**Background**

We make plastic toys: we mould the parts, and a line of people puts them together by hand. Shops ask us for a small quadcopter with a camera, for children and beginners who fly in living rooms and calm gardens and watch the picture on a phone. They fly into walls, land hard and forget which way the nose points.

**Goals**

- Hover for 6 minutes on a charge (0.1 h), at 7.4 V and 22 W.
- Weigh 82 g ready to fly.
- At full power, lift at least 1.5 times its own weight.
- Send live 720p video from the nose, at least 100° wide, with no part of the craft in view. Picture and control must reach 40 m.
- Show the pilot nose and tail by light, from above and from below.
- Survive a 1 m fall onto a hard floor. A flat wall must not reach the propellers.
- Let a child change the battery without tools, and a parent change a worn motor with a screwdriver.

**Constraints**

- 100,000 a year, at a factory cost of 15 euros or less.
- Fit a box insert 220 mm square and 45 mm high, fully assembled.
- The battery charges outside the craft on our present 7.4 V charger. Its connector has four blades at 2 mm pitch: plus, centre tap, thermistor and minus.
- Use indoors and in dry, calm weather, 0 to 40 °C.
- Meet EN 71-1 and EN IEC 62115 for toys.
- The craft must switch off by hand, without the phone.
- Our moulds fill walls down to 0.9 mm in stiff plastics and 0.7 mm in the easiest-flowing ones. The final assembly line does no soldering.

**Design reasoning**

**What sets the size**

Three targets pull against each other: 22 W in the hover, 82 g and a 220 mm box. Large propellers save power but need room and torque. The hard loads come from landings and walls. At full power a rotor pulls only about 0.4 N on its arm.

**Rotors: 65 mm, straight on the motor**

For the same lift, ideal hover power falls as the propeller grows. With 55 mm propellers, 22 W becomes 22 × 65/55 = 26 W, and the flight falls to about 5 minutes. With 75 mm propellers the craft grows to about 219 mm and just fits, but torque rises with diameter. The 65 mm propeller needs an estimated 1.1 mN m at 19,500 rpm, so one of 75 mm needs 1.27. The 8.5 by 20 mm brushed motor sustains 1.2. I take 65 mm.

Brushless motors would last longer, but each needs a three-phase controller. Smaller geared motors need four gear pairs and extra bearings. The cost limit speaks against both. The propeller presses onto the motor's 1 mm shaft, which runs in the motor's own sintered bushes.

At the motor's 2 mN m peak the propeller turns at about 26,000 rpm. Lift goes with speed squared, so it is (26,000/19,500)² = 1.78 times the hover lift.

The rotors stand 108 mm apart across the craft and 84 mm along it. The discs pass about 4 mm outside the body. Each diagonal turns one way, so a speed difference between the diagonals gives yaw.

**Rails instead of rings**

Four closed rings of 40 mm mean radius need 4 × 2π × 40 = 1,005 mm of rail. One rail down each side needs about 400 mm for the pair, so I use rails. Their ends reach 18 mm further forward and 19 mm further back than the blades, so a flat wall meets the rail first. A chair leg can still get in at nose or tail, and so can a child's fingers. Rails carried on to the body would add mass and still leave the blades open from above and below. Instead, the stall cut-off described below is to stop all four motors, and the instructions warn to keep fingers and hair away. Whether a blade's first blow can hurt is to be tested. If it can, the blades must be softer or better shut in.

The guards are polypropylene (PP), which bends where a stiffer plastic would crack. The rail is 1.8 mm thick, growing to 2.8 mm midway between its two struts. It clears the blade tips by more than 4 mm.

**One frame between two shells**

Arms, motor pods and deck are one ABS moulding. The arms could belong to the lower shell, but the motor and light plugs enter from below the flight board, and the belly would be in the way. A separate frame stays open from both sides until the shells close. Four screws from below then clamp lower shell, deck and canopy together. Two bulkheads and a portal carry the arms' bending across the body.

The arms meet the pods low down. If the motors stood on the arms' roofs at 17.7 mm, the propeller hubs would reach 45.5 mm and miss the box.

Each motor is pushed up into its pod against a lip that takes the thrust. Two pads at 8.43 mm grip the 8.5 mm can. At peak torque they must hold 2 mN m / 4.25 mm = 0.47 N. A blocked motor twists about 5/1.4 times as hard, so 1.7 N; that grip is still to be measured. A plug on the guard closes the pod from below with 0.3 mm of play, and a soft foot pushes onto a spigot under the plug.

**A battery that a child can change**

The pack holds 7.4 V × 0.35 Ah = 2.6 Wh. It lies under the deck, with both boards above. Bare pouch cells don't belong in a child's hands, so the pack is shut in a hard PP case that slides in at the tail. Two latches hold it, and pinching two tabs frees them. The contacts copy the charger's four blades. The case meets its stop 0.4 mm beyond the latched position while the contacts have 1 mm to spare, so a crash on the nose doesn't press on them.

**Power, switch and radio**

Four motors at 1.4 A and the boards draw about 6 A at most, and the battery socket carries 7 A. A small slide switch carries only 0.5 A, so it works the gate of a load switch that cuts every rail. Its knob points down through the belly. Two skids beside it reach 0.5 mm lower and take a hard landing.

A blocked motor would draw about 5 A. Each has a resettable fuse that holds 1.75 A and trips from 3.5 A. At half power a blocked motor draws only about 2.5 A and can overheat without a trip. The flight board must therefore measure each motor's current across a small resistor, which isn't in the model yet. It is to stop all four when one draws more than half of what a blocked motor would at that power: at full power that is 2.5 A, where a turning motor draws 1.4. It waits 0.2 s first, because a motor also draws a lot as it starts. Limit and delay are to be tested.

The control aerial is a quarter-wave wire: 300/2.4/4 = 31 mm. It hangs down from the boards' ground planes and ends along the belly. The Wi-Fi aerial sits on the portal behind the boards.

**Eyes and lights**

The camera looks out of the nose, tilted 6° down. The nearest blade lies about 55° off straight ahead, outside the 50° half view. One small light board stands at each arm's root, green in front and red behind. It shines up through a clear window and down through a clear cover, both polycarbonate. The motor leads run inside the arm, between the two.

**How the pieces are made**

At 100,000 a year every plastic piece is injection moulded. Frame, shells and lens parts are ABS, for stiffness and surface. The canopy's skin is 0.9 mm, the least our moulds fill, because mass is short. The arms' walls are 1.1 mm, and a sliding blade through each pod forms its cooling slots. Guards, propellers and battery case are PP, which flows into thin blades and lets the latches flex. At 0.75 mm the blade tips can be filled (least 0.7), but the trailing edges thin to 0.25 mm and need a mould trial. The feet are TPE. The foam pads are die cut, and the circuit boards are etched FR-4. Motors, camera, pack, switch, plugs and screws are bought, and all 14 screws are one size, 1.7 by 6 mm.

**Order of assembly and repair**

Boards and aerial go onto the upright frame. It is then turned on its back for windows, motors, light boards, plugs, light covers, guards and feet. The loose pieces lie in place by their own weight until the next ones hold them. The lower shell follows with its switch. The craft is turned upright for camera, canopy and four screws, then propellers and battery. Leads arrive with their plugs on, so the line solders nothing.

To change a motor, one takes out the battery, pulls off the propeller, takes off the lower shell and the guard, unplugs the motor and pushes it out downward. The light covers are not glued, so they lift away.

**Check against the brief**

The model below still lacks three changes I ask for: stronger struts, rotors set further back and the stall cut-off with its resistors. They hold up its release, and so do the costing and the tests still to be done.

- **Mass, 82 g:** missed. I estimate 94 g, of which motors and pack are 39 g. The shells are already at or near the least wall. Can the buyer accept 94 g, plus what the guards and pack gain?
- **Hover at 22 W:** to be tested. The centre of mass lies an estimated 2.3 mm behind the rotors' centre, so each rear motor needs about 1.1 × (1 + 2.3/42) = 1.16 mN m of its 1.2. That margin is thin: guards heavier by 94 × (1.2/1.16 − 1) = 3 g use it up, and any gain also cuts the flight time and the spare lift below. The rotors must sit further back, with their centre at the centre of mass: at 1.1 mN m each, the motors could then carry 94 × (1.2/1.1 − 1) = 8.5 g more. How far back is still to be worked out, as motors and arms take the centre of mass with them, and the rear arms must stay clear of the shell screws' bosses.
- **6 minutes:** to be tested. 2.6 Wh at 22 W lasts 7 minutes to empty, or 6 with 15% kept back. Heavier guards would call for a larger pack.
- **1.5 times its weight:** to be tested, expected at about 1.78, as worked out above, but as drawn the rear motors peak first, at 1.78 / (1 + 2.3/42) = 1.69.
- **Box:** met, at 199 by 186 by 38 mm.
- **Video:** to be tested. The middle 100° is clear, but the lens covers 120°, and blades could show near the corners of the full picture. The camera board must therefore crop it to 100° on the sensor, before the picture is scaled. If the 120° is measured across and the lens spreads angles evenly, 1,600 × 100/120 = 1,333 of the sensor's 1,600 pixels remain, and 720p needs 1,280. A lens without distortion would leave 1,600 × tan 50°/tan 60° = 1,101, and 120° from corner to corner is only about 120 × 4/5 = 96° across. Either calls for another lens. The crop and the lens's true width are to be tested, as is the 40 m reach.
- **Lights, hand switch, charger connector, 7.4 V:** met by design, with four blades at 2 mm pitch and two cells in series. Only the lights' brightness in a sunlit garden, at 8 mA each, remains to be tried.
- **Flat wall:** met at rest, with 13 mm to spare at the sides and 18 mm in front. How far the guards bend in a hit is to be tested.
- **1 m fall:** missed on a tip, otherwise to be tested. The slotted guard struts are the weak spot. I estimate that they yield at about 8 N on the rail's tip, so a fall on a tip may leave a guard bent. A straight fall brings 0.094 × 9.81 × 1 = 0.92 J, for which a tip at 8 N would have to spring 2 × 0.92/8 = 0.23 m. The struts need a stronger section, still to be worked out and drop-tested.
- **Battery without tools:** to be tested. The latches need none, but a child's fingers must manage the pinch and the pull off the contacts.
- **Motor with a screwdriver:** to be tested. All the screws can be reached, but the push that frees the can from its two pads has not been measured.
- **Dry use, 0 to 40 °C:** to be tested. The vented shells are not watertight.
- **EN 71-1 and EN IEC 62115:** to be tested.
- **15 euros:** not costed, which must be done before release. Brushed direct drive, a single screw size and solder-free assembly serve it.

design.py (build123d, millimetres) builds the pieces and their assembly, and ends with product, the parts list, where each made piece names the folder of its shop programs. Its other words: bodies: what moves as one, the first standing still; joins: how the copies of a body hold; joints: a tree, each at 0 in the pose drawn; holds_by: the pair that keeps a setting, or hand, or load; stops: copies that meet at the end of a range; cables: drawn only; order: each copy with the way it comes from, and how far; show: about six seconds of the product at work; yearly: how many are made in a year; spec: the ratings, loads, sizes and flows of such a product; drives: what moves each axis; balances: it walks, flies, swims or balances; tolerances: datums, sizes and fits that matter, by piece. Part 1 of 2:

FILE: design.py
"""Toy camera quadcopter. The nose points to -y, so the craft's own left is +x."""

import math
from bisect import bisect
from functools import cache
from itertools import accumulate

from build123d import *


# Rotors. A corner is (side, end): side 1 is left, end -1 is front.
ROTOR_X, ROTOR_Y = 54, 42
FRONT, REAR, LEFT, RIGHT = -1, 1, 1, -1
CORNERS = [(LEFT, FRONT), (RIGHT, FRONT), (RIGHT, REAR), (LEFT, REAR)]
SWEEP = {FRONT: 22, REAR: 33}
CORNER_NAMES = ["Front left", "Front right", "Rear right", "Rear left"]
BLADE_ANGLES = [-29, 65, 114, -48]

WALL, SHELL, CANOPY_WALL = 1.1, 0.95, 0.9  # of the frame, of the lower shell and the tail that takes the latches, and of the canopy's skin
CORNER_R, ROOT_R = 0.5, 0.25  # inside corners of the shells; the lesser on small ribs, screw seats and behind the glossy skin
PLAY = 0.15  # between mouldings

# Body: y, half width, belly, crown, fullness above and below, height of the seam
NOSE, TAIL, END_DRAFT = -45.3, 51, 1.5
LENS_Z, LENS_TILT, SEAM_Z, BELLY = 17.8, 6, 12, 3
BODY = [
    (-46.6, 7.6, 10.2, 26.1, 2, 2, LENS_Z),
    (-44, 11.4, 8.6, 28.6, 2.9, 2, LENS_Z),
    (-41, 13.9, 7.8, 30, 3.6, 1.9, LENS_Z),
    (-36, 15.6, 6.3, 31.3, 3.6, 2.2, 16.5),
    (-28, 16.8, 4.2, 32.3, 3.3, 3, 13),
    (-17, 17.5, BELLY, 33.1, 3.2, 4.5, SEAM_Z),  # belly
    (5, 18.2, BELLY, 34, 3.1, 4.5, SEAM_Z),
    (26, 18.6, BELLY, 33.8, 2.8, 4.5, SEAM_Z),
    (42, 16.8, BELLY, 32.2, 2.6, 4.5, SEAM_Z),
    (48, 15.2, BELLY, 30.5, 2.6, 4.5, SEAM_Z),
    (51.3, 12.9, BELLY, 28, 2.8, 4.8, SEAM_Z),  # tail
]
CROWN = max(row[3] for row in BODY)
# Scoop in the canopy: y, half width of its floor, floor height in the middle and at the edge
SCOOP = [(-48, 10.6, 27.2, 24.4), (-43, 10.3, 28.3, 26), (-36, 9.4, 29.7, 28.1), (-25, 7.8, 31, 30.1), (-12, 6, 31.9, 31.5), (-3, 4.4, 32.3, 32.1), (0.5, 3.2, 32.5, 32.4), (2.5, 1.8, 33, 32.95), (5.5, 0.8, 34.7, 34.68)]
SCOOP_BEVEL = 30
BROW_DROP, BROW_R, BROW_ANGLE, BROW_SPAN = 2.5, 10.8, 49, 46  # the conical facet over the lens, about an axis under the lens's

# Arms, in their own frame: x runs inboard from the rotor's axis
RIM_Z, SHOULDER_Z, ARM_TOP = 10, 15.3, 17.7
ARM_HALF, ARM_TAPER, ARM_FLARE, SHOULDER_IN = 4.1, 0.083, 2.3, 1.9
WINDOW_TIP, WINDOW_TIP_HALF, WINDOW_ROOT_HALF, WINDOW_PROUD = 8.3, 2.1, 4.3, 0.2
WINDOW_ROOT_X = {FRONT: 20.5, REAR: 19.6}
WINDOW_Z, WINDOW_TAB = 15.6, 1  # underside and tabs
COVER_Z, COVER_TIP, COVER_WALL, COVER_LEDGE = 8, 9, 1.05, 2.35
COVER_LIPS, COVER_POST, COVER_TONGUE = [(12, 17), (28.4, 33.4)], 12.5, 2.8
LIGHT_U, LIGHT_BOARD, LIGHT_PADS, LIGHT_RIB_IN = 35.5, (10.8, 5.3), 3.3, 4.7

# Motor 8520 and its pod
MOTOR_D, MOTOR_L, MOTOR_TOP, SHAFT_D, SHAFT_OUT = 8.5, 20, 29.2, 1, 6
POD_BASE_R, POD_FLARE_Z, SLEEVE_R, POD_STEP_Z, POD_CAP_R, POD_TOP, POD_HOLE_R = 6.6, 15, 6, 28.1, 5.2, 30.3, 2.7
SEAT_Z = 27.2  # the seat that centres the 8.5 mm can
GRIP_D, GRIP_W, GRIP_Z = 8.43, 1.6, (22, 24)  # two pads between the slots grip the can: the sleeve springs oval and isn't stretched
POD_SEAT_R, POD_SEAT_Z = 5.5, 14  # takes the guard's plug
POD_SLOT_W, POD_SLOT_Z, POD_SLOT_IN = 1.2, (21.3, 26.8), {FRONT: 2.2, REAR: 1}
WIRE_WAY = 3.2
WEB_HALF, WEB_TOP = 2.6, 13.1  # ties a strut to its plug, through a notch in the pod

# Propeller: radius, chord, pitch angle, thickness, lead of the chord's middle
PROP_D, HUB_D, HUB_Z, HUB_TOP, BLADE_Z, PROP_BORE = 65, 4.4, 30.7, 37, 33.6, 0.94
BLADE = [(1.2, 2.8, 26, 1.3, 0), (4.5, 5.4, 24, 1.1, -0.2), (9, 7, 20, 0.95, -0.4), (14, 7.4, 16, 0.9, -0.4), (20, 7.1, 13, 0.85, -0.3), (26, 6.2, 11, 0.85, 0), (30.5, 4.8, 10, 0.8, 0.2), (PROP_D / 2, 2.8, 9.5, 0.75, 0.2)]
BLADE_CAMBER, BLADE_TAIL = 0.04, 0.25  # of the chord; thickness of the trailing edge
# Aerofoil: place along the chord from the nose, and share of the full thickness. It stays full far aft, so that the melt reaches the thin edge
AEROFOIL = [(0.02, 0.42), (0.08, 0.73), (0.2, 0.95), (0.35, 1), (0.55, 0.98), (0.8, 0.84)]

# Guard rail, from its front tip to its rear one: x, y, height, width in plan
RAIL = [(79, -91, 35, 1.6), (81, -88.8, 35, 2.2), (85.5, -83.8, 35.1, 3.2), (90.8, -76.2, 35.2, 4.4), (95, -67, 35.3, 5.4), (96.3, -56, 35.3, 6.2), (96.2, -38, 35.3, 5.8), (95.8, 0, 35.3, 5.6),
        (94.5, 32, 35.3, 5.4), (93, 53, 35.3, 5.4), (91.2, 66, 35.3, 6), (88, 73.8, 35.3, 5.6), (82.5, 81.8, 35.3, 5), (75.5, 88.5, 35.3, 4.8), (68.5, 91.8, 35.3, 4.2), (64.8, 91.8, 35.2, 1.8)]
RAIL_TILT, RAIL_THICK, RAIL_LAND, RAIL_BEAD = 35, 1.8, 1, 1.5
RAIL_KEEL, KEEL_REACH = 1, 80  # thickens the underside between the struts
# Strut, outboard from the rotor's axis: distance, half width, underside, top, widest line
STRUT = [(2.5, 5.6, 6.9, 15.3, 8.7), (6.5, 5, 7.8, 15.3, 10), (11, 4.6, 9.9, 15.5, 12.4), (16, 4.3, 13.4, 18, 15.6), (26, 3.7, 20.3, 24.6, 22.5), (36, 3.3, 27.3, 31, 29.2), (41, 3.1, 31, 34.3, 32.4), (45, 2.9, 34.1, 35.9, 35)]
STRUT_SWEEP, STRUT_REACH = {FRONT: 20.5, REAR: 34.5}, {FRONT: 45.2, REAR: 44}
STRUT_BAR, STRUT_SLOT = 1.8, (12.5, 41.5)
COLLAR_Z, COLLAR_R, COLLAR_WIDEST = 6.7, 6, 8.7
PLUG_TOP, PLUG_TIGHT, KEYWAY_Z = 13.6, 0.04, 7.7
GUARD_SCREW = (6.6, -3.4, 7.5)  # under a left arm, on its rear side
MOTOR_END_PLAY = 0.3
SPIGOT_Z, SPIGOT_R, SPIGOT_BORE = 2, 3.9, 2.9
FOOT_R, FOOT_SOLE_R, FOOT_TIGHT = 5.4, 4.7, 0.2

# Lens trim and camera, from the face of the nose
RING_OD, RING_ID, RING_T = 16.6, 14.1, 1.1
HOOD_R, HOOD_NECK_R, HOOD_FLANGE_R = 7, 7.5, 8.4
HOOD_KEY, CRUSH_D, CRUSH = (4, 1.5), 1, 0.05  # width and reach of the cheeks that clock the camera; three crush ribs grip its barrel
CAMERA_BARREL, CAMERA_BASE, CAMERA_FRONT, CAMERA_NECK, CAMERA_BACK = 7, 8.5, 1.7, 8.5, 12  # M7 lens holder

# Deck, boards and screws
DECK_Z, DECK_HALF, DECK_NOSE, DECK_KNEE, SKIRT_END, DECK_END = 19.4, 15, (12, -34.3), -26, 27.5, 35
SADDLE_T = 1.3
DECK_TOP = DECK_Z + SADDLE_T
BEAM_T, BEAM_TOP, NOSE_BEAM_Y, BAY_BEAM_Y, TAIL_BEAM_Y, WIRES_TOP = 1.3, 25.5, -28.1, -21.3, 25, 14.2
DECK_WINDOW, DECK_WINDOWS_Y, DECK_PORT = (13, 9.6), (-6.8, 5.4, 17.6), (10.4, 4.2)
BOARD_T = 0.8
FLIGHT_BOARD, FLIGHT_AT = (28, 40), (0, -7, 21.7)
FLIGHT_SCREWS = [(x, FLIGHT_AT[1] + y) for y in (-17.5, 17.5) for x in (-11.5, 11.5)]
CAMERA_BOARD, CAMERA_AT = (24, 38), (0, 0, 26.2)
FLIGHT_TOP, CAMERA_TOP = FLIGHT_AT[2] + BOARD_T, CAMERA_AT[2] + BOARD_T
CAMERA_SCREWS = [(x, 16.3) for x in (-8.5, 8.5)]
SHELL_SCREWS = [(side * x, y) for x, y in ((8, -32), (12.8, 31.5)) for side in (LEFT, RIGHT)]
SCREW_D, SCREW_L, PILOT_D, CLEAR_D, BOSS_D, WELL_D = 1.7, 6, 1.35, 2, 3.6, 3.8
SOCKET_X, MOTOR_SOCKET_Y, LIGHT_SOCKET_Y, SWITCH_SOCKET_AT = 11.4, {FRONT: -17.3, REAR: 4.7}, {FRONT: -11.1, REAR: -1.5}, (-6.3, -24.7)
# Sockets under the flight board: housing, the plug's nose and head, pitch, and how far the pins lie off the middle
MOTOR_SOCKET = {"size": (3.65, 6, 5.2), "nose": (2.6, 4.8, 3.8), "head": 1.5, "pitch": 2, "offset": -0.325}  # Molex Micro-Latch
LEAD_SOCKET = {"size": (3.2, 4.25, 4.2), "nose": (2.2, 3.1, 2.6), "head": 1.3, "pitch": 1.25, "offset": 0.45}  # Molex PicoBlade
SWITCH_SOCKET = {**LEAD_SOCKET, "size": (3.2, 5.5, 4.2), "nose": (2.2, 4.35, 2.6)}  # Molex PicoBlade with three poles, so that its plug enters no light's socket
LINK, LINK_NOSE, LINK_HEAD = (6, 4.25, 2.9), (5, 3, 1.8), 2  # JST SH
FOAM, FOAM_AT = (7, 7, 4), (0, -15.5)
PAD, PAD_DEPTH, PAD_SQUEEZE = (7, 3, 3), 10.05, 0.25
RADIO_PAD, WIFI_Y, FLEX_MOUTH = (12.3, -6.8), -0.4, -18
RADIO_WIRE_L, RADIO_WIRE_Z, WIFI_JACK, SLEEVE_D, SLEEVE_L = 31, 6.3, (-5.6, WIFI_Y + 5), 2.4, 24
SLEEVE_AT = (WIFI_JACK[0], TAIL_BEAM_Y - 1.5, BEAM_TOP + SLEEVE_D / 2)

# Battery, its case and the bay
PACK, PACK_FRONT, SWELL, PACK_PAD = (15.5, 56, 12), -18.9, 1, (10, 10, 1.5)
TRAY_Z, TRAY_FLOOR, TRAY_HALF, TRAY_WALL, TRAY_BACK_WALL, TRAY_LEAD, TRAY_DRAFT = 4.3, 0.8, 9, 1.05, 1.6, 1.5, 0.52
LID_T, LID_LIP = 0.8, 0.75
SHEAR, SHEAR_DEPTH = 0.2, 0.4  # shear joint: the root of the lid's lip is wider than the tray's mouth, and melts into its wall
LATCH_T, LATCH_TRAVEL, BARB, TRAY_TAB, TAB_LIP = 1.8, 1.1, 0.9, 8, 1
OVERTRAVEL = 0.4  # of the tray, from where it latches to its stop
PACK_Z, PACK_BACK = TRAY_Z + TRAY_FLOOR, PACK_FRONT + PACK[1]
LID_Z, TRAY_NOSE, TRAY_BACK = PACK_Z + PACK[2] + SWELL, PACK_FRONT - TRAY_WALL, PACK_BACK + 0.2 + TRAY_BACK_WALL
TRAY_LEAN = (LID_Z - PACK_Z) * math.tan(math.radians(TRAY_DRAFT))
BAY_HALF, BAY_WALL_Z, MOUTH_LEAD = TRAY_HALF + 0.25, 14, 0.6
BAY_NOTCH, BAY_NOTCH_Z, BAY_NOTCH_PITCH, BAY_NOTCHES = 4.6, 5.5, 7.2, 5
BAY_RAIL, BAY_RAIL_X = (2.8, 0.6, 30), 5.1  # width at the root, height, slope of the flanks
# Blade connector: plus, centre tap, thermistor and minus. The blades hang from the flight board into slots that end 1 beyond them
POWER_SOCKET, POWER_Y, POLE_PITCH, POLE, POLE_Y, POLE_PIN_Y, POLE_SPARE = (11.4, 4.8, FLIGHT_AT[2] - DECK_Z), -18, 2, (0.5, 3.2, 3.5), -17.7, -19.4, 1
POLES_X = [(k - 1.5) * POLE_PITCH for k in range(4)]
POLE_FUNNEL, POWER_KEY = (1.7, 1.1), 0.8
BLOCK_X, BLOCK_Z, BLOCK_BACK, BLOCK_PLAY = (-5.6, 4.2), 14.4, -14.3, 0.4

# Slide switch SS12D00 in the chin, and the vents
SWITCH, SWITCH_AT, SWITCH_KNOB, SWITCH_TRAVEL, SWITCH_PITCH, SWITCH_PIN_L = (8.6, 3.7, 3.6), (0, -26.7, 5.7), (1.5, 1.5, 3), 2, 2.5, 2.5
SKID_SOLE, SKID_ROOT, SKID_DEPTH, SKID_PROUD = (1.05, 7), (1.3, 20), 5.8, 0.5  # two skids reach lower than the switch's knob
VENT, VENT_PITCH, VENTS, SIDE_VENT, SIDE_VENT_AT, SIDE_VENTS = (7, 1.6), 4.5, 8, (3.2, 1.6), (12.9, -3.5), 6
TAIL_VENT, TAIL_VENT_Z, TAIL_VENT_PITCH, TAIL_VENTS = (4.6, 1.6), 23, 3, 6
RIM_TABS = (-6, 40)

UP = (Align.CENTER, Align.CENTER, Align.MIN)
DOWN = (Align.CENTER, Align.CENTER, Align.MAX)
LENS_PLACE = Pos(0, NOSE, LENS_Z) * Rot(90 + LENS_TILT, 0, 0)
PAD_PLACE = LENS_PLACE * Pos(0, CAMERA_BASE / 2, -PAD_DEPTH) * Rot(-90, 0, 0)


def resampled(rows, count, span=4):
    """Rows at even steps, on curves that pass through the given ones without overshoot."""
    steps = [math.hypot(b[0] - a[0], max(abs(v - u) for u, v in zip(a[1:span], b[1:span]))) for a, b in zip(rows, rows[1:])]
    rates = [[(v - u) / h for u, v in zip(a, b)] for a, b, h in zip(rows, rows[1:], steps)]
    slopes = [rates[0], *([2 * p * q / (p + q) if p * q > 0 else 0 for p, q in zip(a, b)] for a, b in zip(rates, rates[1:])), rates[-1]]
    out = []
    for i in range(count):
        s, k = i * sum(steps) / (count - 1), 0
        while k < len(steps) - 1 and s > steps[k]:
            s, k = s - steps[k], k + 1
        t, h = s / steps[k], steps[k]
        out.append(tuple((1 + 2 * t) * (1 - t) ** 2 * a + t * (1 - t) ** 2 * h * p + t * t * (3 - 2 * t) * b + t * t * (t - 1) * h * q for a, b, p, q in zip(rows[k], rows[k + 1], slopes[k], slopes[k + 1])))
    return out


def arch(half, mid, high, power, draft):
    """Half of a full oval in the XY plane: 2 x half wide at the height mid, leaning in by draft."""
    lean = math.tan(math.radians(draft)) * abs(high)
    turns = [k * math.pi / 400 for k in range(401)]
    rise = [math.sin(t) ** (2 / power) if 0 < k < 400 else 0 for k, t in enumerate(turns)]
    fine = [Vector((half - lean * r) * math.copysign(abs(math.cos(t)) ** (2 / power), math.cos(t)), mid + high * r) for t, r in zip(turns, rise)]
    run = [0, *accumulate((b - a).length for a, b in zip(fine, fine[1:]))]
    spots = [(bisect(run, s := run[-1] * k / 12) - 1, s) for k in range(1, 12)]
    points = [fine[0], *(fine[i] + (fine[i + 1] - fine[i]) * ((s - run[i]) / (run[i + 1] - run[i])) for i, s in spots), fine[-1]]
    ways = [Vector(-lean, way * high).normalized() * (run[-1] / 12) for way in (1, -1)]
    return Edge.make_spline(points, ways, parameters=list(range(13)), scale=False)


def straight(*points):
    return [Edge.make_line(a, b) for a, b in zip(points, points[1:])]


def across_y(y):
    return Plane.XZ.offset(-y)


def across_x(x):
    return Plane.YZ.offset(x)


def arm_place(side, end, sweeps=SWEEP):
    """The frame of an arm: on the rotor's axis at floor level, x pointing inboard."""
    sweep = math.radians(sweeps[end])
    return Location((side * ROTOR_X, end * ROTOR_Y, 0), math.degrees(math.atan2(-end * math.sin(sweep), -side * math.cos(sweep))))


def along_arm(end, x, across=0):
    """How far along a left arm the body's plane x lies."""
    sweep = math.radians(SWEEP[end])
    return (ROTOR_X - x + end * across * math.sin(sweep)) / math.cos(sweep)


def arm_half(u):
    return ARM_HALF + ARM_TAPER * u


def body_rows(inset):
    rows = resampled(BODY, 36)
    near = [(rows[max(k - 1, 0)], rows[min(k + 1, len(rows) - 1)]) for k in range(len(rows))]
    thick = [[inset * math.hypot(1, (b[i] - a[i]) / (b[0] - a[0])) for i in (1, 2, 3)] for a, b in near]
    return [(y, half - t[0], low + t[1], high - t[2], *rest) for (y, half, low, high, *rest), t in zip(rows, thick)]


@cache
def body_half(up, inset=0.0, tail_wall=0.0):
    """The body above (1) or below (-1) its seam. With an inset it is the room inside, which reaches past the seam; the tail's wall may be thicker."""
    wires = []
    for y, half, low, high, full_above, full_below, seam in body_rows(inset):
        foot = seam - 0.4 * up * bool(inset)
        rise, power = (high - foot, full_above) if up > 0 else (low - foot, full_below)
        wires.append(across_y(y) * Wire([arch(half, foot, rise, power, 2), *straight((-half, foot), (half, foot))]))
    solid, lean = Solid.make_loft(wires), up * math.tan(math.radians(END_DRAFT))
    nose = -lean if inset and up > 0 else math.tan(math.radians(LENS_TILT))
    solid = solid.split(Plane((0, NOSE + inset, LENS_Z), z_dir=(0, 1, nose)))
    return solid.split(Plane((0, TAIL - max(inset, tail_wall), SEAM_Z), z_dir=(0, -1, -lean)))


@cache
def scoop(inset=0.0):
    """Cuts the scoop. Its creases are crisp outside; inside, the wall runs round them evenly."""
    wires, out = [], 5 / math.tan(math.radians(SCOOP_BEVEL))
    for y, half, middle, edge in resampled(SCOOP, 36):
        half, middle, edge = half + 0.3 * inset, middle - 1.05 * inset, edge - 1.05 * inset
        floor = Edge.make_three_point_arc((-half, edge), (0, middle), (half, edge))
        wires.append(across_y(y) * Wire([floor, *straight((half, edge), (half + out, edge + 5), (-half - out, edge + 5), (-half, edge))]))
    solid = Solid.make_loft(wires)
    creases = solid.edges().sort_by(SortBy.LENGTH)[-4:].sort_by(Axis.Z)[:2]
    return solid.fillet(inset, creases) if inset else solid


def brow(inset=0.0):
    """Cuts the facet over the lens."""
    depth, span, angle = 5 + 2 * inset, math.radians(BROW_SPAN + 6 * inset), math.radians(BROW_ANGLE)
    r, flare = BROW_R - inset / math.cos(angle), depth * math.tan(angle)
    ring = Pos(0, -BROW_DROP) * turned((r - math.tan(angle), 1), (r + flare, -depth), (r + flare, 1))
    wedge = Face(Wire.make_polygon([(0, 0), *[(s * 3 * BROW_R * math.sin(span), 3 * BROW_R * math.cos(span)) for s in (1, -1)]]))
    return LENS_PLACE * (ring & Solid.extrude(Pos(0, 0, 1) * wedge, (0, 0, -depth)))


def arm_section(u, inset=0.0, flare=0.0, foot=RIM_Z):
    half, top, shoulder = arm_half(u) + flare - inset, ARM_TOP - inset, SHOULDER_Z - 0.25 * inset
    side, flat = half - 0.25, half - SHOULDER_IN + 0.5 * inset
    bulge = ((side + flat) / 2 + 0.27, (shoulder + top) / 2 + 0.2)
    rounds = [Edge.make_three_point_arc((s * side, shoulder), (s * bulge[0], bulge[1]), (s * flat, top)) for s in (1, -1)]
    return across_x(u) * Wire([*straight((-side, shoulder), (-half, foot), (half, foot), (side, shoulder)), rounds[0], *straight((flat, top), (-flat, top)), rounds[1]])


@cache
def arm_body():
    """An arm, flaring into its pod."""
    return Solid.make_loft([arm_section(u, flare=ARM_FLARE * max(1 - u / 14, 0) ** 2) for u in range(2, 59, 4)])


def window_outline(end, grow=0.0):
    """Plan of a left window: a wedge whose root end lies along the body."""
    tip = [(WINDOW_TIP, s * WINDOW_TIP_HALF) for s in (1, -1)]
    root = [(along_arm(end, WINDOW_ROOT_X[end], s * WINDOW_ROOT_HALF), s * WINDOW_ROOT_HALF) for s in (-1, 1)]
    with BuildSketch() as plan:
        Polygon(*tip, *root, align=None)
        fillet(plan.vertices().sort_by(Axis.X)[2:], 1.2 if end == FRONT else 1.8)
        fillet(plan.vertices().sort_by(Axis.X)[:2], 0.8)
        if grow:
            offset(amount=grow)
    return plan.sketch


def pod_outline():
    """Half section of a pod, from its rim to the middle of its top."""
    with BuildLine() as line:
        Line((POD_BASE_R, RIM_Z), (POD_BASE_R - 0.1, POD_FLARE_Z))
        RadiusArc((POD_BASE_R - 0.1, POD_FLARE_Z), (SLEEVE_R, POD_FLARE_Z + 1.6), 2.8)
        Line((SLEEVE_R, POD_FLARE_Z + 1.6), (SLEEVE_R - 0.27, POD_STEP_Z - 0.7))
        RadiusArc((SLEEVE_R - 0.27, POD_STEP_Z - 0.7), (POD_CAP_R + 0.05, POD_STEP_Z), -0.85)
        Line((POD_CAP_R + 0.05, POD_STEP_Z), (POD_CAP_R, POD_TOP - 0.7))
        RadiusArc((POD_CAP_R, POD_TOP - 0.7), (POD_CAP_R - 0.7, POD_TOP), -0.72)
        Polyline((POD_CAP_R - 0.7, POD_TOP), (0, POD_TOP), (0, RIM_Z), (POD_BASE_R, RIM_Z))
    return Plane.XZ * Face(line.wire())


def rail_stations(count):
    """Middle, outward direction and width of the left rail along its length."""
    rows = resampled(RAIL, count, span=2)
    path = [Vector(x, y) for x, y, *_ in rows]
    ways = [(path[min(k + 1, count - 1)] - path[max(k - 1, 0)]).normalized() for k in range(count)]
    return [(Vector(x, y, z), Vector(way.Y, -way.X), width) for (x, y, z, width), way in zip(rows, ways)]


@cache
def rail_body():
    wires, tilt = [], math.tan(math.radians(RAIL_TILT))
    for middle, outward, width in rail_stations(70):
        w, h, land, crown = width / 2, width / 2 * tilt, RAIL_LAND / 2, RAIL_THICK / 2
        keel = RAIL_KEEL * max(1 - (middle.Y / KEEL_REACH) ** 2, 0)
        faces = [Edge.make_three_point_arc((-w, s * land - h), (0, z), (w, s * land + h)) for s, z in ((1, crown), (-1, -crown - keel))]
        outline = Wire([faces[0], *straight((w, land + h), (w, h - land)), faces[1], *straight((-w, -land - h), (-w, land - h))])
        wires.append(Plane(middle, x_dir=outward, z_dir=outward.cross(Vector(0, 0, 1))) * outline)
    return Solid.make_loft(wires)


def strut_rows(end):
    return [(s * STRUT_REACH[end] / STRUT[-1][0], *rest) for s, *rest in resampled(STRUT, 22)]


def strut_pocket(grow=0.0):
    """Cores out the root of a strut from below.."""
    return rib(-POD_BASE_R - 1.3 + grow, -POD_BASE_R - 2.8 - grow, -2.1 - grow, 2.1 + grow, COLLAR_Z - 1, POD_SEAT_Z + grow, 1)


@cache
def strut_body(end):
    """A strut in its own frame: two bars with a slot between them."""
    rows = strut_rows(end)
    solid = Solid.make_loft([across_x(-s) * Wire([arch(half, mid, top - mid, 5, 2), arch(half, mid, low - mid, 5, 2)]) for s, half, low, top, mid in rows])
    along = [(s, half - STRUT_BAR, mid) for s, half, _, _, mid in rows if STRUT_SLOT[0] < s < STRUT_SLOT[1]]
    slot = Solid.make_loft([across_x(-s) * Wire.make_polygon([(w + 0.2, mid + 5), (w, mid), (w + 0.2, mid - 5), (-w - 0.2, mid - 5), (-w, mid), (-w - 0.2, mid + 5)]) for s, w, mid in along])
    s, w, mid = along[0]
    with BuildPart() as strut:
        add(solid)
        add([slot, Pos(-s - 0.3, 0) * turned((0, mid + 6), (w + 0.1, mid + 6), (w - 0.15, mid), (w + 0.1, mid - 6), (0, mid - 6))], mode=Mode.SUBTRACT)
        add([post((0, 0), 2 * POD_BASE_R + 0.2, POD_STEP_Z, RIM_Z), strut_pocket()], mode=Mode.SUBTRACT)
        Cylinder(POD_SEAT_R - 0.3, MOTOR_L, align=UP, mode=Mode.SUBTRACT)
    return strut.part


def blade_point(row, along, lift=0.0):
    """A point (y, z) of an anticlockwise blade's section: along runs from the nose, 0, to the trailing edge, 1, and lift from the camber line."""
    _, chord, pitch, _, lead = row
    ahead, pitch = chord * (0.5 - along), math.radians(pitch)
    return lead + ahead * math.cos(pitch), BLADE_Z + ahead * math.sin(pitch) + 4 * BLADE_CAMBER * chord * along * (1 - along) + lift


@cache
def blade_body():
    wires = []
    for row in resampled(BLADE, 16, span=2):
        side = [(0, 0), *[(along, share * row[3] / 2) for along, share in AEROFOIL], (1, BLADE_TAIL / 2)]
        faces = [Edge.make_spline([Vector(blade_point(row, along, s * half)) for along, half in side], parameters=[math.sqrt(along) for along, _ in side]) for s in (1, -1)]
        wires.append(across_x(row[0]) * Wire([faces[0], *straight(faces[0] @ 1, faces[1] @ 1), faces[1]]))
    return Solid.make_loft(wires)


def turned(*points):
    """A solid of revolution about z from its half section (r, z)."""
    return Solid.revolve(Plane.XZ * Face(Wire.make_polygon(points)), 360, Axis.Z)


def lofted_x(*sections):
    """A ruled solid along x through (x, right half of the section as (y, z))."""
    return Solid.make_loft([across_x(x) * Wire.make_polygon([*half, *[(-y, z) for y, z in half[::-1]]]) for x, half in sections], ruled=True)


def rib(x0, x1, y0, y1, root, tip, draft=0.6):
    """An upright block that narrows from the height root to the height tip."""
    lean = abs(tip - root) * math.tan(math.radians(draft))
    x0, x1, y0, y1 = *sorted((x0, x1)), *sorted((y0, y1))
    return Solid.make_loft([Wire.make_polygon([(x0 + e, y0 + e, z), (x1 - e, y0 + e, z), (x1 - e, y1 - e, z), (x0 + e, y1 - e, z)]) for z, e in ((root, 0), (tip, lean))], ruled=True)


def fin(x0, x1, y0, y1, root, tip, draft=0.6):
    """A rib with round ends, so that one fillet runs all round its root."""
    wide, long = sorted((abs(x1 - x0), abs(y1 - y0)))
    with BuildPart(mode=Mode.PRIVATE) as part:
        with BuildSketch(Plane(((x0 + x1) / 2, (y0 + y1) / 2, root), x_dir=(1, 0, 0), z_dir=(0, 0, tip - root))):
            SlotOverall(long, wide, rotation=0 if abs(x1 - x0) == long else 90)
        extrude(amount=abs(tip - root), taper=draft)
    return part.part.solid()


def drafted(outline, root, tip, draft):
    """An upright prism on an anticlockwise outline, which narrows from the height root to the height tip."""
    lean, corners = abs(tip - root) * math.tan(math.radians(draft)), [Vector(p) for p in outline]
    inward = [Vector(0, 0, 1).cross(b - a).normalized() for a, b in zip(corners, corners[1:] + corners[:1])]
    mitres = [(a + b) / (1 + a.dot(b)) for a, b in zip(inward[-1:] + inward, inward)]
    return Solid.make_loft([Wire.make_polygon([p + m * e + Vector(0, 0, z) for p, m in zip(corners, mitres)]) for z, e in ((root, 0), (tip, lean))], ruled=True)


def both_sides(*half):
    """A whole outline from its half at +x."""
    return [*half, *[(-x, y) for x, y in half[::-1]]]


def post(at, d, root, tip, draft=0.7):
    """A round post, d across at its tip."""
    return Pos(*at) * turned((0, root), (d / 2 + abs(tip - root) * math.tan(math.radians(draft)), root), (d / 2, tip), (0, tip))


def pilot(at, mouth, floor):
    """The cored hole for a tapping screw."""
    return post(at, PILOT_D - 0.08, mouth, floor)


def deck_plan(inset=0.0, over=0.0):
    """Plan of the deck; over runs it on past both ends."""
    x, y = DECK_NOSE
    half = [(x - inset - over * (DECK_HALF - x) / (DECK_KNEE - y), y - over), (DECK_HALF - inset, DECK_KNEE), (DECK_HALF - inset, DECK_END + over)]
    return [*half, *[(-x, y) for x, y in half[::-1]]]


def tub(inset=0.0, over=0.0):
    """The saddle over the battery; with an inset, the room under it."""
    leans = [(z, 0.02 * (z - RIM_Z)) for z in (RIM_Z - over, DECK_TOP - inset * SADDLE_T / WALL)]
    return Solid.make_loft([Wire.make_polygon([(x, y, z) for x, y in deck_plan(inset * SADDLE_T / WALL + lean, over + 0.02 * (DECK_TOP - RIM_Z) - lean)]) for z, lean in leans], ruled=True)


def arm_room(inset=WALL):
    tip = POD_BASE_R + 0.1 - (WALL - inset)
    room = Solid.make_loft([arm_section(u, inset, foot=RIM_Z - 1) for u in (tip - 1, 60)], ruled=True)
    return room.split(Plane((tip, 0, RIM_Z), z_dir=(1, 0, -math.tan(math.radians(END_DRAFT)))))


def pod_bore():
    """Seat for the guard's plug, lead-in, seat for the motor's can and the lip that takes its thrust."""
    can = MOTOR_D / 2
    return turned((0, RIM_Z - 1), (POD_SEAT_R + 0.3, RIM_Z - 1), (POD_SEAT_R + 0.3, RIM_Z), (POD_SEAT_R, RIM_Z + 0.3), (POD_SEAT_R - 0.06, POD_SEAT_Z), (can + 0.5, POD_SEAT_Z),
                  (can + 0.3, POD_SEAT_Z + 1), (can + 0.1, SEAT_Z - 0.6), (can + 0.02, SEAT_Z), (can, MOTOR_TOP), (POD_HOLE_R, MOTOR_TOP), (POD_HOLE_R - 0.1, POD_TOP + 1), (0, POD_TOP + 1))


def grip_pads(end):
    """The two pads in a left pod, square to its slots. They are so low that they strip off the core."""
    (low, high), back = GRIP_Z, MOTOR_D / 2 + 0.5
    ring = turned((back, low - 2.5), (MOTOR_D / 2 + 0.3, low - 2.5), (GRIP_D / 2, low), (GRIP_D / 2, high), (MOTOR_D / 2 + 0.08, high + 0.6), (MOTOR_D / 2 + 0.045, SEAT_Z - 0.1), (back, SEAT_Z - 0.1))
    return (ring & rib(-POD_BASE_R, POD_BASE_R, -GRIP_W / 2, GRIP_W / 2, SEAT_Z, POD_SEAT_Z, 1)).rotate(Axis.Z, -end * SWEEP[end])


def web_notch():
    """The way of the guard's web through the pod's rim."""
    return rib(-POD_BASE_R - 1, -MOTOR_D / 2, -WEB_HALF - 0.3, WEB_HALF + 0.3, RIM_Z - 1, WEB_TOP + 0.3, 3.2)


def pod_slot_plane(side, end):
    """Across the pod, in line with its two cooling slots."""
    return Plane((side * (ROTOR_X - POD_SLOT_IN[end]), end * ROTOR_Y, sum(POD_SLOT_Z) / 2), x_dir=(0, 0, 1), z_dir=(0, -1, 0))


@cache
def left_arm(end):
    """An arm with its pod, window opening and the slot for the light board, in the arm's frame."""
    with BuildPart() as arm:
        add(arm_body())
        revolve(pod_outline(), Axis.Z)
        add(arm_room(), mode=Mode.SUBTRACT)
        add(post(GUARD_SCREW[:2], BOSS_D - 0.2, ARM_TOP, RIM_Z) & arm_room(WALL / 2))
        add([pod_bore(), pilot(GUARD_SCREW[:2], RIM_Z - 4, GUARD_SCREW[2] + SCREW_L + 1.5)], mode=Mode.SUBTRACT)
        add(grip_pads(end))
        add([rib(0, COVER_TIP, -WIRE_WAY / 2, WIRE_WAY / 2, RIM_Z - 1, PLUG_TOP, 1), web_notch()], mode=Mode.SUBTRACT)
        lead_in = rib(LIGHT_U - BOARD_T / 2 - 0.55, LIGHT_U + BOARD_T / 2 + 0.55, -10, 10, RIM_Z + 0.1, RIM_Z + 1.4, 25)
        for along in (1, -1):
            for across in (1, -1):
                near = LIGHT_U + along * (BOARD_T / 2 + 0.12)
                add(rib(near, near + along * 1.35, across * LIGHT_RIB_IN, across * (arm_half(LIGHT_U) - 0.6), ARM_TOP - 0.5, RIM_Z + 0.3).cut(lead_in) & arm_room(WALL / 2))
        extrude(Pos(0, 0, WINDOW_Z) * window_outline(end, 0.1), amount=3, dir=(0, 0, 1), mode=Mode.SUBTRACT)
    return arm.part


def socket_bays():
    """Openings in the deck for the sockets under the flight board, and for the radio's wire."""
    motor, lead, switch, (x, y) = MOTOR_SOCKET["size"], LEAD_SOCKET["size"], SWITCH_SOCKET["size"], SWITCH_SOCKET_AT
    spans = [(MOTOR_SOCKET_Y[end] + end * (motor[1] / 2 + 0.2), inner) for end, inner in ((FRONT, RADIO_PAD[1] + 0.8), (REAR, LIGHT_SOCKET_Y[REAR] - lead[1] / 2 - 0.3))]
    bays = [(side * (SOCKET_X - motor[0] / 2 - 0.25), side * (SOCKET_X + motor[0] / 2 + 0.25), *span) for side in (LEFT, RIGHT) for span in spans]
    bays += [(x - switch[1] / 2 - 0.3, x + switch[1] / 2 + 0.3, y - switch[0] / 2 - 0.3, y + switch[0] / 2 + 0.3)]
    bays += [(-POWER_SOCKET[0] / 2 - 0.2, POWER_SOCKET[0] / 2 + 0.2, POWER_Y - POWER_SOCKET[1] / 2 - 0.1, POWER_Y + POWER_SOCKET[1] / 2 + 0.2)]
    return [rib(*bay, DECK_TOP + 1, DECK_Z - 0.1, 0) for bay in bays]


def web(y, *outline):
    """An upright wall across the body, from the right half (x, z) of its outline; it is thickest at the deck."""
    slab = rib(-30, 30, y - BEAM_T / 2 - 0.1, y + BEAM_T / 2 + 0.1, DECK_Z + 0.5, RIM_Z - 1, 0.7).fuse(rib(-30, 30, y - BEAM_T / 2 - 0.1, y + BEAM_T / 2 + 0.1, DECK_Z + 0.5, BEAM_TOP + 3, 0.7))
    with BuildPart() as wall:
        with BuildSketch(across_y(y)):
            Polygon(*outline, *[(-x, z) for x, z in outline[::-1]], align=None)
        extrude(amount=BEAM_T, both=True)
        add(slab, mode=Mode.INTERSECT)
    return wall.part


def cross_members():
    """Two bulkheads and a portal over the battery, which carry the arms' bending across the body. The first holds the switch down, and a fork on the portal takes the Wi-Fi antenna.."""
    skirt, leg = DECK_HALF - 0.5, BAY_HALF + 0.1
    bay = web(BAY_BEAM_Y, (leg - 1, RIM_Z), (leg + 0.5, WIRES_TOP), (DECK_HALF + 7, WIRES_TOP), (DECK_HALF + 7, DECK_TOP))
    bay &= tub(WALL / 2, 1).fuse(*[arm_place(side, FRONT) * arm_room(WALL / 2) for side in (LEFT, RIGHT)])
    nose = web(NOSE_BEAM_Y, (SWITCH[0] / 2 - 1.3, SWITCH_AT[2] + SWITCH[2] + 0.1), (leg, WIRES_TOP), (skirt - 1.3, WIRES_TOP + 0.5), (skirt - 1.1, DECK_Z), (skirt - 1.2, DECK_TOP), (leg + 1, BEAM_TOP - 2))
    tail = web(TAIL_BEAM_Y, (leg - 0.5, DECK_Z + 0.1), (leg, DECK_Z - 0.4), (leg + 0.15, RIM_Z), (skirt + 0.3, RIM_Z), (skirt + 0.1, DECK_TOP), (skirt - 1, BEAM_TOP))
    fork = [rib(SLEEVE_AT[0] + s * SLEEVE_D / 2, SLEEVE_AT[0] + s * (SLEEVE_D / 2 + 1.2), TAIL_BEAM_Y - 0.62, TAIL_BEAM_Y + 0.62, BEAM_TOP - 0.2, BEAM_TOP + 2) for s in (1, -1)]
    return [bay, nose, tail, *fork]


@cache
def make_frame():
    left = [arm_place(LEFT, end) * left_arm(end) for end in (FRONT, REAR)]
    rooms = [arm_place(*corner) * arm_room() & Solid.make_box(2 * DECK_HALF + 2, 100, 30, Plane((-DECK_HALF - 1, -50, 0))) for corner in CORNERS]
    with BuildPart() as frame:
        add(tub())
        add(rooms, mode=Mode.SUBTRACT)
        add(left + [arm.mirror(Plane.YZ) for arm in left])
        add(tub(WALL, 3), mode=Mode.SUBTRACT)
        add(rib(-DECK_HALF - 0.5, DECK_HALF + 0.5, SKIRT_END, DECK_END + 5, RIM_Z - 1, DECK_Z, 2), mode=Mode.SUBTRACT)
        add(socket_bays(), mode=Mode.SUBTRACT)
        add(cross_members())
        # Bosses for the two boards
        for x, y in FLIGHT_SCREWS:
            add(post((x, y), BOSS_D, DECK_Z + 0.5, FLIGHT_AT[2]))
            add(post((x, y), BOSS_D, DECK_Z + 0.4, FLIGHT_TOP - SCREW_L - 0.4))
            add(rib(x, math.copysign(DECK_HALF - 0.7, x), y - 1.2, y + 1.2, DECK_Z + 0.4, ARM_TOP - 0.6))
        add([post(at, BOSS_D, DECK_Z + 0.5, CAMERA_AT[2]) for at in CAMERA_SCREWS])
        # Openings for the camera and the cooling air
        with BuildSketch(Plane.XY.offset(DECK_Z - 0.01)):
            with Locations((0, DECK_NOSE[1])):
                RectangleRounded(CAMERA_BASE + 1.6, 10, 1)
            with Locations(*[(0, y) for y in DECK_WINDOWS_Y]):
                RectangleRounded(*DECK_WINDOW, 2)
            with Locations((DECK_PORT[0] / 2 - 2, (NOSE_BEAM_Y + BAY_BEAM_Y) / 2)):
                RectangleRounded(*DECK_PORT, 1)
            with Locations((0, DECK_END)):
                RectangleRounded(2 * BAY_HALF + 0.4, 2 * (DECK_END - SKIRT_END - 0.5), 2)
        extrude(amount=2, mode=Mode.SUBTRACT)
        with BuildSketch(Plane.XY.offset(ARM_TOP - 1)):
            with Locations(*SHELL_SCREWS):
                Circle(CLEAR_D / 2 + 0.1)
        extrude(amount=5, mode=Mode.SUBTRACT)
        add([*(pilot(at, FLIGHT_TOP, FLIGHT_TOP - SCREW_L - 0.5) for at in FLIGHT_SCREWS), *(pilot(at, CAMERA_TOP, DECK_Z - 0.1) for at in CAMERA_SCREWS)], mode=Mode.SUBTRACT)
        for corner in CORNERS:
            with BuildSketch(pod_slot_plane(*corner)):
                SlotOverall(POD_SLOT_Z[1] - POD_SLOT_Z[0], POD_SLOT_W)
            extrude(amount=POD_BASE_R, both=True, mode=Mode.SUBTRACT)
    return frame.part


def arm_gates(up):
    """What the four arms (1), or their rims and light covers (-1), take out of a shell's wall."""
    if up > 0:
        gate = Solid.make_loft([arm_section(u, -PLAY, foot=RIM_Z - 0.5) for u in (30, 53)], ruled=True)
    else:
        gate = lofted_x(*[(u, [(arm_half(u) - 1.2, COVER_Z - 0.05), (arm_half(u) - 0.3, COVER_Z + 0.85), (arm_half(u) + PLAY, RIM_Z - 0.1), (arm_half(u) + PLAY + 0.55, ARM_TOP + 2)]) for u in (30, 53)])
    inboard = Solid.make_box(2 * BAY_HALF + 2, 100, 30, Plane((-BAY_HALF - 1, -50, 0)))
    return [(arm_place(*corner) * gate).cut(inboard) for corner in CORNERS]


def lens_hole():
    return Solid.make_cylinder(HOOD_NECK_R + 0.25, 6, Plane((0, NOSE + 2.5, LENS_Z), z_dir=(0, -1, 0)))


def tail_opening():
    """The battery's way in, widest at the seam, with a lead-in all round."""
    wires = []
    for y, flare in ((TAIL - 1.6, 0), (TAIL - MOUTH_LEAD - 0.1, 0), (TAIL + 0.4, MOUTH_LEAD + 0.2)):
        half = [(BAY_HALF - 0.02 + flare, TRAY_Z - flare), (BAY_HALF + 0.05 + flare, SEAM_Z), (BAY_HALF - 0.02 + flare, DECK_Z - 0.1 + flare)]
        wires.append(across_y(y) * Wire.make_polygon([*half, *[(-x, z) for x, z in half[::-1]]]))
    return Solid.make_loft(wires, ruled=True)


def tail_vents():
    """Air comes in at the belly, passes both boards and leaves here.."""
    with BuildPart() as vents:
        with BuildSketch(across_y(TAIL + 1)):
            with Locations((0, TAIL_VENT_Z)), GridLocations(TAIL_VENT_PITCH, 1, TAIL_VENTS, 1):
                SlotOverall(*TAIL_VENT, rotation=90)
        extrude(amount=SHELL + 1.6)
    return vents.part


@cache
def canopy_room(inset):
    return body_half(1, inset).cut(scoop(inset)).cut(brow(inset))


def rounded_room(room):
    """The room in a shell, rounded where the skin meets nose, tail and scoop.."""
    skin, mouth = room.faces().sort_by(SortBy.AREA, reverse=True)[:2]
    nose = room.faces().filter_by(GeomType.PLANE).sort_by(Axis.Y)[0]
    return room.solid().fillet(CORNER_R, [edge for edge in room.edges() if (edge in skin.edges() or edge in nose.edges()) and edge not in mouth.edges()])


@cache
def make_canopy():
    keep, press = canopy_room(CANOPY_WALL / 2), (PAD_PLACE * Pos(0, 0, PAD[2] * (1 - PAD_SQUEEZE))).position
    with BuildPart() as canopy:
        add(body_half(1))
        add(scoop(), mode=Mode.SUBTRACT)
        add(brow(), mode=Mode.SUBTRACT)
        add(rounded_room(body_half(1, CANOPY_WALL, SHELL).cut(scoop(CANOPY_WALL))).cut(brow(CANOPY_WALL)), mode=Mode.SUBTRACT)
        add([*arm_gates(1), lens_hole(), tail_opening(), tail_vents()], mode=Mode.SUBTRACT)
        # Screw bosses and the rib over the camera's pad
        for feature in (*[post(at, BOSS_D, CROWN, DECK_TOP) for at in SHELL_SCREWS], fin(-PAD[0] / 2, PAD[0] / 2, press.Y - 0.65, press.Y + 0.65, CROWN, press.Z)):
            add(feature & keep)
            fillet(canopy.edges(Select.NEW), ROOT_R)
        # Their pilots are cored right up to the skin, against sinks
        add([post(at, PILOT_D - 0.23, DECK_TOP - 0.5, CROWN) & canopy_room(CANOPY_WALL) for at in SHELL_SCREWS], mode=Mode.SUBTRACT)
    return canopy.part


def screw_wells():
    """The counterbores under the shell's screws."""
    wells = [post(at, WELL_D, 0, DECK_Z - WALL) for at in SHELL_SCREWS]
    return [well.fillet(ROOT_R, well.edges().group_by(Axis.Z)[-1]) for well in wells]


def switch_cradle():
    """A level seat and four short walls."""
    (x, y, z), long, wide = SWITCH_AT, SWITCH[0] / 2 + 0.05, SWITCH[1] / 2 + 0.05
    walls = [fin(x - long + 1.1, x + long - 1.1, y + s * wide, y + s * (wide + 1.05), BELLY, z + 2.8) for s in (1, -1)]
    walls += [fin(x + s * long, x + s * (long + 1.05), y - wide + 0.8, y + wide - 0.8, BELLY, z + 2.8) for s in (1, -1)]
    return [rib(x - long - 0.4, x + long + 0.4, y - wide - 0.4, y + wide + 0.4, BELLY, z), *walls]


def skid(side):
    """A ramped rib under an end wall of the cradle. A hard landing ends on it, not on the knob."""
    x, y, sole = SWITCH_AT[0] + side * (SWITCH[0] / 2 + 0.05 + SKID_SOLE[0] / 2), SWITCH_AT[1], SWITCH_AT[2] - SWITCH_KNOB[2] - SKID_PROUD
    with BuildPart(mode=Mode.PRIVATE) as part:
        for z, (wide, long) in ((sole, SKID_SOLE), (sole + SKID_DEPTH, SKID_ROOT)):
            with BuildSketch(Plane.XY.offset(z)), Locations((x, y)):
                SlotOverall(long, wide, rotation=90)
        loft(ruled=True)
    return part.part.solid()


def bay_wall(side):
    """It keeps the leads out of the battery's bay; its notches let the air in."""
    middles = [(TRAY_NOSE + TAIL_BEAM_Y + (2 * k + 1 - BAY_NOTCHES) * BAY_NOTCH_PITCH) / 2 for k in range(BAY_NOTCHES)]
    notch = rib(-DECK_HALF, DECK_HALF, -BAY_NOTCH / 2, BAY_NOTCH / 2, BAY_WALL_Z + 0.1, BAY_NOTCH_Z, 1)
    notch = notch.fillet(CORNER_R, notch.edges().group_by(Axis.Z)[0].sort_by(SortBy.LENGTH)[-2:])
    wall = fin(side * (BAY_HALF - 0.05), side * (BAY_HALF + 1.05), TRAY_NOSE + 3, TAIL_BEAM_Y - 3, BELLY + 0.7, BAY_WALL_Z, 0.55)
    return wall.cut(*[Pos(0, y) * notch for y in middles])


@cache
def make_lower_shell():
    keep = body_half(-1, SHELL / 2).fuse(rib(-BAY_HALF - 8, BAY_HALF + 8, -38, TAIL - 5, SEAM_Z - 1, DECK_TOP, 0) & tub(-1.1, 2))
    rest, heel = ((LENS_PLACE * Pos(0, -CAMERA_BASE / 2, ahead - CAMERA_BACK)).position for ahead in (1, 0))
    stop, (seat, *cradle) = TRAY_NOSE - OVERTRAVEL, switch_cradle()
    bosses = [Location((x, y, 0), 180 if x > 0 else 0) * post((0, 0), WELL_D + 2, 0, DECK_Z) & keep for x, y in SHELL_SCREWS]
    battery_stop = fin(TRAY_LEAD - TRAY_HALF, TRAY_HALF - TRAY_LEAD, stop - 1.3, stop, BELLY + 0.8, PACK_Z + 2)
    camera_rest = fin(-CAMERA_BASE / 2, CAMERA_BASE / 2, rest.Y - 1.1, rest.Y, 0, rest.Z - 0.1, 0.5) & keep
    camera_stop = fin(-0.7, 0.7, heel.Y - 0.05, heel.Y + 1.7, 0, heel.Z + 2, 0.5) & keep
    with BuildPart() as shell:
        add(body_half(-1))
        for side in (LEFT, RIGHT):
            add(skid(side))
            fillet(shell.edges(Select.NEW), ROOT_R)
        add(rounded_room(body_half(-1, SHELL)), mode=Mode.SUBTRACT)
        add([*arm_gates(-1), lens_hole(), tail_opening()], mode=Mode.SUBTRACT)
        # What stands on the floor, each with a fillet round its root
        for feature in (*bosses, bay_wall(LEFT), bay_wall(RIGHT), battery_stop, camera_rest, camera_stop):
            add(feature)
            fillet(shell.edges(Select.NEW), CORNER_R)
        for wall in cradle:
            add(wall & keep)
            fillet(shell.edges(Select.NEW), ROOT_R)
        # The switch's seat, the tie between the camera's rest and stop, and the battery's two low rails
        add([seat & keep, rib(-0.6, 0.6, rest.Y - 0.5, heel.Y + 0.8, 0, rest.Z - 0.3, 0.5) & keep])
        with BuildSketch(across_y(TAIL - 0.9)):
            with Locations((BAY_RAIL_X, TRAY_Z), (-BAY_RAIL_X, TRAY_Z)):
                Trapezoid(*BAY_RAIL, align=(Align.CENTER, Align.MAX))
        extrude(amount=TAIL - 0.4 - stop)
        # Tabs that set the canopy flush
        for y, half, *_ in [min(body_rows(SHELL), key=lambda row: abs(row[0] - at)) for at in RIM_TABS]:
            for side in (LEFT, RIGHT):
                add(rib(side * (half - 1.4), side * (half + 1), y - 0.55, y + 0.55, BELLY, SEAM_Z - 0.1) & body_half(-1, SHELL / 2))
                fillet(shell.edges(Select.NEW).filter_by_position(Axis.Z, 0, SEAM_Z - 0.5), ROOT_R)
                add(rib(side * (half - 1.3), side * (half - 0.25), y - 0.45, y + 0.45, SEAM_Z - 0.5, SEAM_Z + 1.5, 2))
        add(screw_wells(), mode=Mode.SUBTRACT)
        with BuildSketch():
            with Locations(*SHELL_SCREWS):
                Circle(CLEAR_D / 2)
        extrude(amount=DECK_TOP, mode=Mode.SUBTRACT)
        with BuildSketch():
            with Locations((0, PACK_FRONT + PACK[1] / 2)), GridLocations(1, VENT_PITCH, 1, VENTS):
                SlotOverall(*VENT)
            with Locations((0, SIDE_VENT_AT[1])), GridLocations(2 * SIDE_VENT_AT[0], VENT_PITCH, 2, SIDE_VENTS):
                SlotOverall(*SIDE_VENT)
            with Locations(SWITCH_AT[:2]):
                RectangleRounded(SWITCH_KNOB[0] + SWITCH_TRAVEL + 0.8, SWITCH_KNOB[1] + 0.6, 0.4)
        extrude(amount=COVER_Z, mode=Mode.SUBTRACT)
    return shell.part

@cache
def collar():
    """The end of a strut, in the arm's frame: a plug for the pod that cups the motor, a web to the strut, a screw lug, and a spigot for the foot. Inside."""
    plug, floor, can = POD_SEAT_R + PLUG_TIGHT, MOTOR_TOP - MOTOR_L - MOTOR_END_PLAY, MOTOR_D / 2 + 0.05
    ring = turned((SPIGOT_BORE, SPIGOT_Z), (SPIGOT_R - 0.35, SPIGOT_Z), (SPIGOT_R - 0.05, SPIGOT_Z + 0.5), (SPIGOT_R, COLLAR_Z), (COLLAR_R, COLLAR_Z), (POD_BASE_R - 0.05, COLLAR_WIDEST), (POD_BASE_R - 0.08, RIM_Z),
                  (plug, RIM_Z), (plug - 0.05, PLUG_TOP - 0.5), (plug - 0.3, PLUG_TOP), (can + 0.08, PLUG_TOP), (can, floor), (SPIGOT_BORE + 0.15, floor))
    lobe = lofted_x((3.5, [(4.4, COLLAR_Z + 0.2), (5.3, COLLAR_WIDEST), (5.25, RIM_Z)]), (COVER_TIP, [(4.2, COVER_Z - 0.1), (4.9, COLLAR_WIDEST), (4.85, RIM_Z)]))
    with BuildPart() as part:
        add(lobe)
        Cylinder(can + 0.5, RIM_Z + 1, align=UP, mode=Mode.SUBTRACT)
        add([ring, rib(-POD_BASE_R - 0.7, -POD_SEAT_R + 0.8, -WEB_HALF, WEB_HALF, RIM_Z - 0.3, WEB_TOP, 3.2)])
        with Locations(GUARD_SCREW):
            Cylinder(BOSS_D / 2, RIM_Z - GUARD_SCREW[2], align=UP)
            Cylinder(BOSS_D / 2 - 0.1, 2, align=DOWN, mode=Mode.SUBTRACT)
            Cylinder(SCREW_D / 2 + 0.1, SCREW_L, align=UP, mode=Mode.SUBTRACT)
        add(rib(0, 5.3, -WIRE_WAY / 2, WIRE_WAY / 2, PLUG_TOP + 1, KEYWAY_Z, 1), mode=Mode.SUBTRACT)
        add(rib(0, COVER_TIP + 1, -WIRE_WAY / 2, WIRE_WAY / 2, PLUG_TOP + 1, RIM_Z - COVER_WALL, 1), mode=Mode.SUBTRACT)
    return part.part


@cache
def make_left_guard():
    with BuildPart() as guard:
        add(rail_body())
        with Locations(RAIL[0][:3]):
            Sphere(RAIL_BEAD)
        for end in (FRONT, REAR):
            add(arm_place(LEFT, end, STRUT_SWEEP) * strut_body(end))
            add(arm_place(LEFT, end) * collar())
    return guard.part


def mirrored(piece, plane):
    with BuildPart() as other:
        add(mirror(piece, plane, mode=Mode.PRIVATE))
    return other.part


def make_right_guard():
    return mirrored(make_left_guard(), Plane.YZ)


@cache
def left_window(end):
    outline, hollow = window_outline(end), window_outline(end, -COVER_WALL)
    root = along_arm(end, WINDOW_ROOT_X[end])
    with BuildPart() as window:
        extrude(Pos(0, 0, WINDOW_Z) * outline, amount=ARM_TOP + WINDOW_PROUD - WINDOW_Z, dir=(0, 0, 1))
        fillet(window.edges().group_by(Axis.Z)[-1], 0.2)
        with BuildSketch(Plane.XY.offset(WINDOW_Z)):  # tabs under the arm's roof
            with Locations((WINDOW_TIP, 0)):
                Rectangle(2 * WINDOW_TAB, 2.4)
            with Locations(Location((root, 0), -end * SWEEP[end])):
                Rectangle(2 * WINDOW_TAB, 5)
        extrude(amount=ARM_TOP - WALL - WINDOW_Z)
        extrude(Pos(0, 0, WINDOW_Z) * hollow, amount=ARM_TOP - 0.9 - WINDOW_Z, dir=(0, 0, 1), mode=Mode.SUBTRACT)
    return window.part


def make_front_left_window():
    return left_window(FRONT)


def make_front_right_window():
    return mirrored(left_window(FRONT), Plane.XZ)


def make_rear_left_window():
    return left_window(REAR)


def make_rear_right_window():
    return mirrored(left_window(REAR), Plane.XZ)


@cache
def left_cover(end):
    """The clear trough that shuts an arm from below. Inside."""
    tip, floor = COVER_TIP + PLAY, COVER_Z + COVER_WALL
    trough = lofted_x(*[(u, [(arm_half(u) - 1.3, COVER_Z), (arm_half(u) - 0.45, COVER_Z + 0.9), (arm_half(u) - 0.48, RIM_Z)]) for u in (tip, 58)])
    channel = lofted_x(*[(u, [(arm_half(u) - COVER_LEDGE - 0.1, floor), (arm_half(u) - COVER_LEDGE + 0.1, RIM_Z + 3)]) for u in (tip + COVER_WALL, 59)])
    lips = [lofted_x(*[(u, [(arm_half(u) - 1.25, RIM_Z - 0.3), (arm_half(u) - 1.3, RIM_Z + 1), (arm_half(u) - 1.55, RIM_Z + 1.4)]) for u in lip]) for lip in COVER_LIPS]
    inboard = arm_place(LEFT, end).inverse() * Solid.extrude(Face(Wire.make_polygon(deck_plan(WALL + 0.2, 3))), (0, 0, DECK_Z))
    with BuildPart() as cover:
        add([trough, *lips])
        add([channel, inboard], mode=Mode.SUBTRACT)
        add(rib(COVER_TIP - 2, tip + 0.5, -COVER_TONGUE / 2, COVER_TONGUE / 2, RIM_Z, RIM_Z - COVER_WALL, 0))
        add(rib(COVER_POST - 1.2, COVER_POST + 1.2, -0.6, 0.6, floor - 0.3, ARM_TOP - 0.95))
    return cover.part


def make_front_left_cover():
    return left_cover(FRONT)


def make_front_right_cover():
    return mirrored(left_cover(FRONT), Plane.XZ)


def make_rear_left_cover():
    return left_cover(REAR)


def make_rear_right_cover():
    return mirrored(left_cover(REAR), Plane.XZ)


@cache
def make_propeller_ccw():
    r, blades = HUB_D / 2, [blade_body(), blade_body().rotate(Axis.Z, 180)]
    with BuildPart() as propeller:
        with BuildSketch(Plane.XZ):
            with BuildLine():
                Polyline((0, HUB_Z), (r - 0.1, HUB_Z), (r, BLADE_Z), (r - 0.05, HUB_TOP - r + 0.1))
                TangentArc((0, HUB_TOP), (r - 0.05, HUB_TOP - r + 0.1), tangent=(1, 0))
                Line((0, HUB_TOP), (0, HUB_Z))
            make_face()
        revolve(axis=Axis.Z)
        add(blades)
        bore = PROP_BORE / 2  # pressed on the 1 mm shaft
        add(turned((0, HUB_Z), (bore + 0.3, HUB_Z), (bore, HUB_Z + 0.3), (bore, MOTOR_TOP + SHAFT_OUT), (0, MOTOR_TOP + SHAFT_OUT)), mode=Mode.SUBTRACT)
    return propeller.part


def make_propeller_cw():
    return mirrored(make_propeller_ccw(), Plane.XZ)


def make_foot():
    bore = SPIGOT_R - FOOT_TIGHT
    with BuildPart() as foot:
        with BuildSketch(Plane.XZ) as half:
            Polygon((0, 0), (FOOT_SOLE_R, 0), (FOOT_R, COLLAR_Z), (bore + 0.3, COLLAR_Z), (bore, COLLAR_Z - 0.3), (bore - 0.05, SPIGOT_Z + 0.2), (bore - 0.5, SPIGOT_Z - 0.3), (0, SPIGOT_Z - 0.3), align=None)
            fillet(half.vertices().group_by(Axis.Y)[0].sort_by(Axis.X)[-1], 0.8)
        revolve(axis=Axis.Z)
    return foot.part


def make_lens_ring():
    with BuildPart() as ring:
        Cylinder(RING_OD / 2, RING_T, align=UP)
        Hole(RING_ID / 2)
        fillet(ring.edges().group_by(Axis.Z)[-1], 0.25)
    return ring.part


def make_lens_hood():
    """The ring stops on its shoulder. The camera's base stops on the end of its tube, between two cheeks"""
    bore, back, cheek = CAMERA_BARREL / 2 + 0.05, -SHELL - 0.2, CAMERA_BASE / 2 + 0.05
    with BuildPart() as hood:
        with BuildSketch(Plane.XZ):
            Polygon((HOOD_R, 0), (HOOD_R - 0.01, 0.55), (HOOD_R - 0.25, 0.8), (6.2, 0.8), (5.9, 0), (5, -0.2), (4.7, -1.1), (bore, -1.4), (bore + 0.06, 0.3 - CAMERA_NECK), (bore + 0.3, -CAMERA_NECK), (bore + 1, -CAMERA_NECK),
                    (bore + 1.1, back - 1.3), (HOOD_NECK_R, back - 1), (HOOD_NECK_R, 0), align=None)
        revolve(axis=Axis.Z)
        with PolarLocations(CAMERA_BARREL / 2 - CRUSH + CRUSH_D / 2, 3, 90):
            add(turned((0, -CAMERA_FRONT), (CRUSH_D / 2, -CAMERA_FRONT), (CRUSH_D / 2 - 0.1, 1 - CAMERA_NECK), (0, 1 - CAMERA_NECK)))
        for side in (LEFT, RIGHT):
            add(rib(side * (cheek - 0.07), side * (cheek + 1.2), -HOOD_KEY[0] / 2, HOOD_KEY[0] / 2, back - 0.8, -CAMERA_NECK - HOOD_KEY[1]))
        with BuildSketch(Plane.XY.offset(back)):  # lugs behind the lower shell's nose
            Circle(HOOD_FLANGE_R)
            Circle(HOOD_R - 0.5, mode=Mode.SUBTRACT)
            with Locations((0, -3.5)):
                Rectangle(2 * HOOD_FLANGE_R + 1, 5, mode=Mode.INTERSECT)
        extrude(amount=-1)
    return hood.part
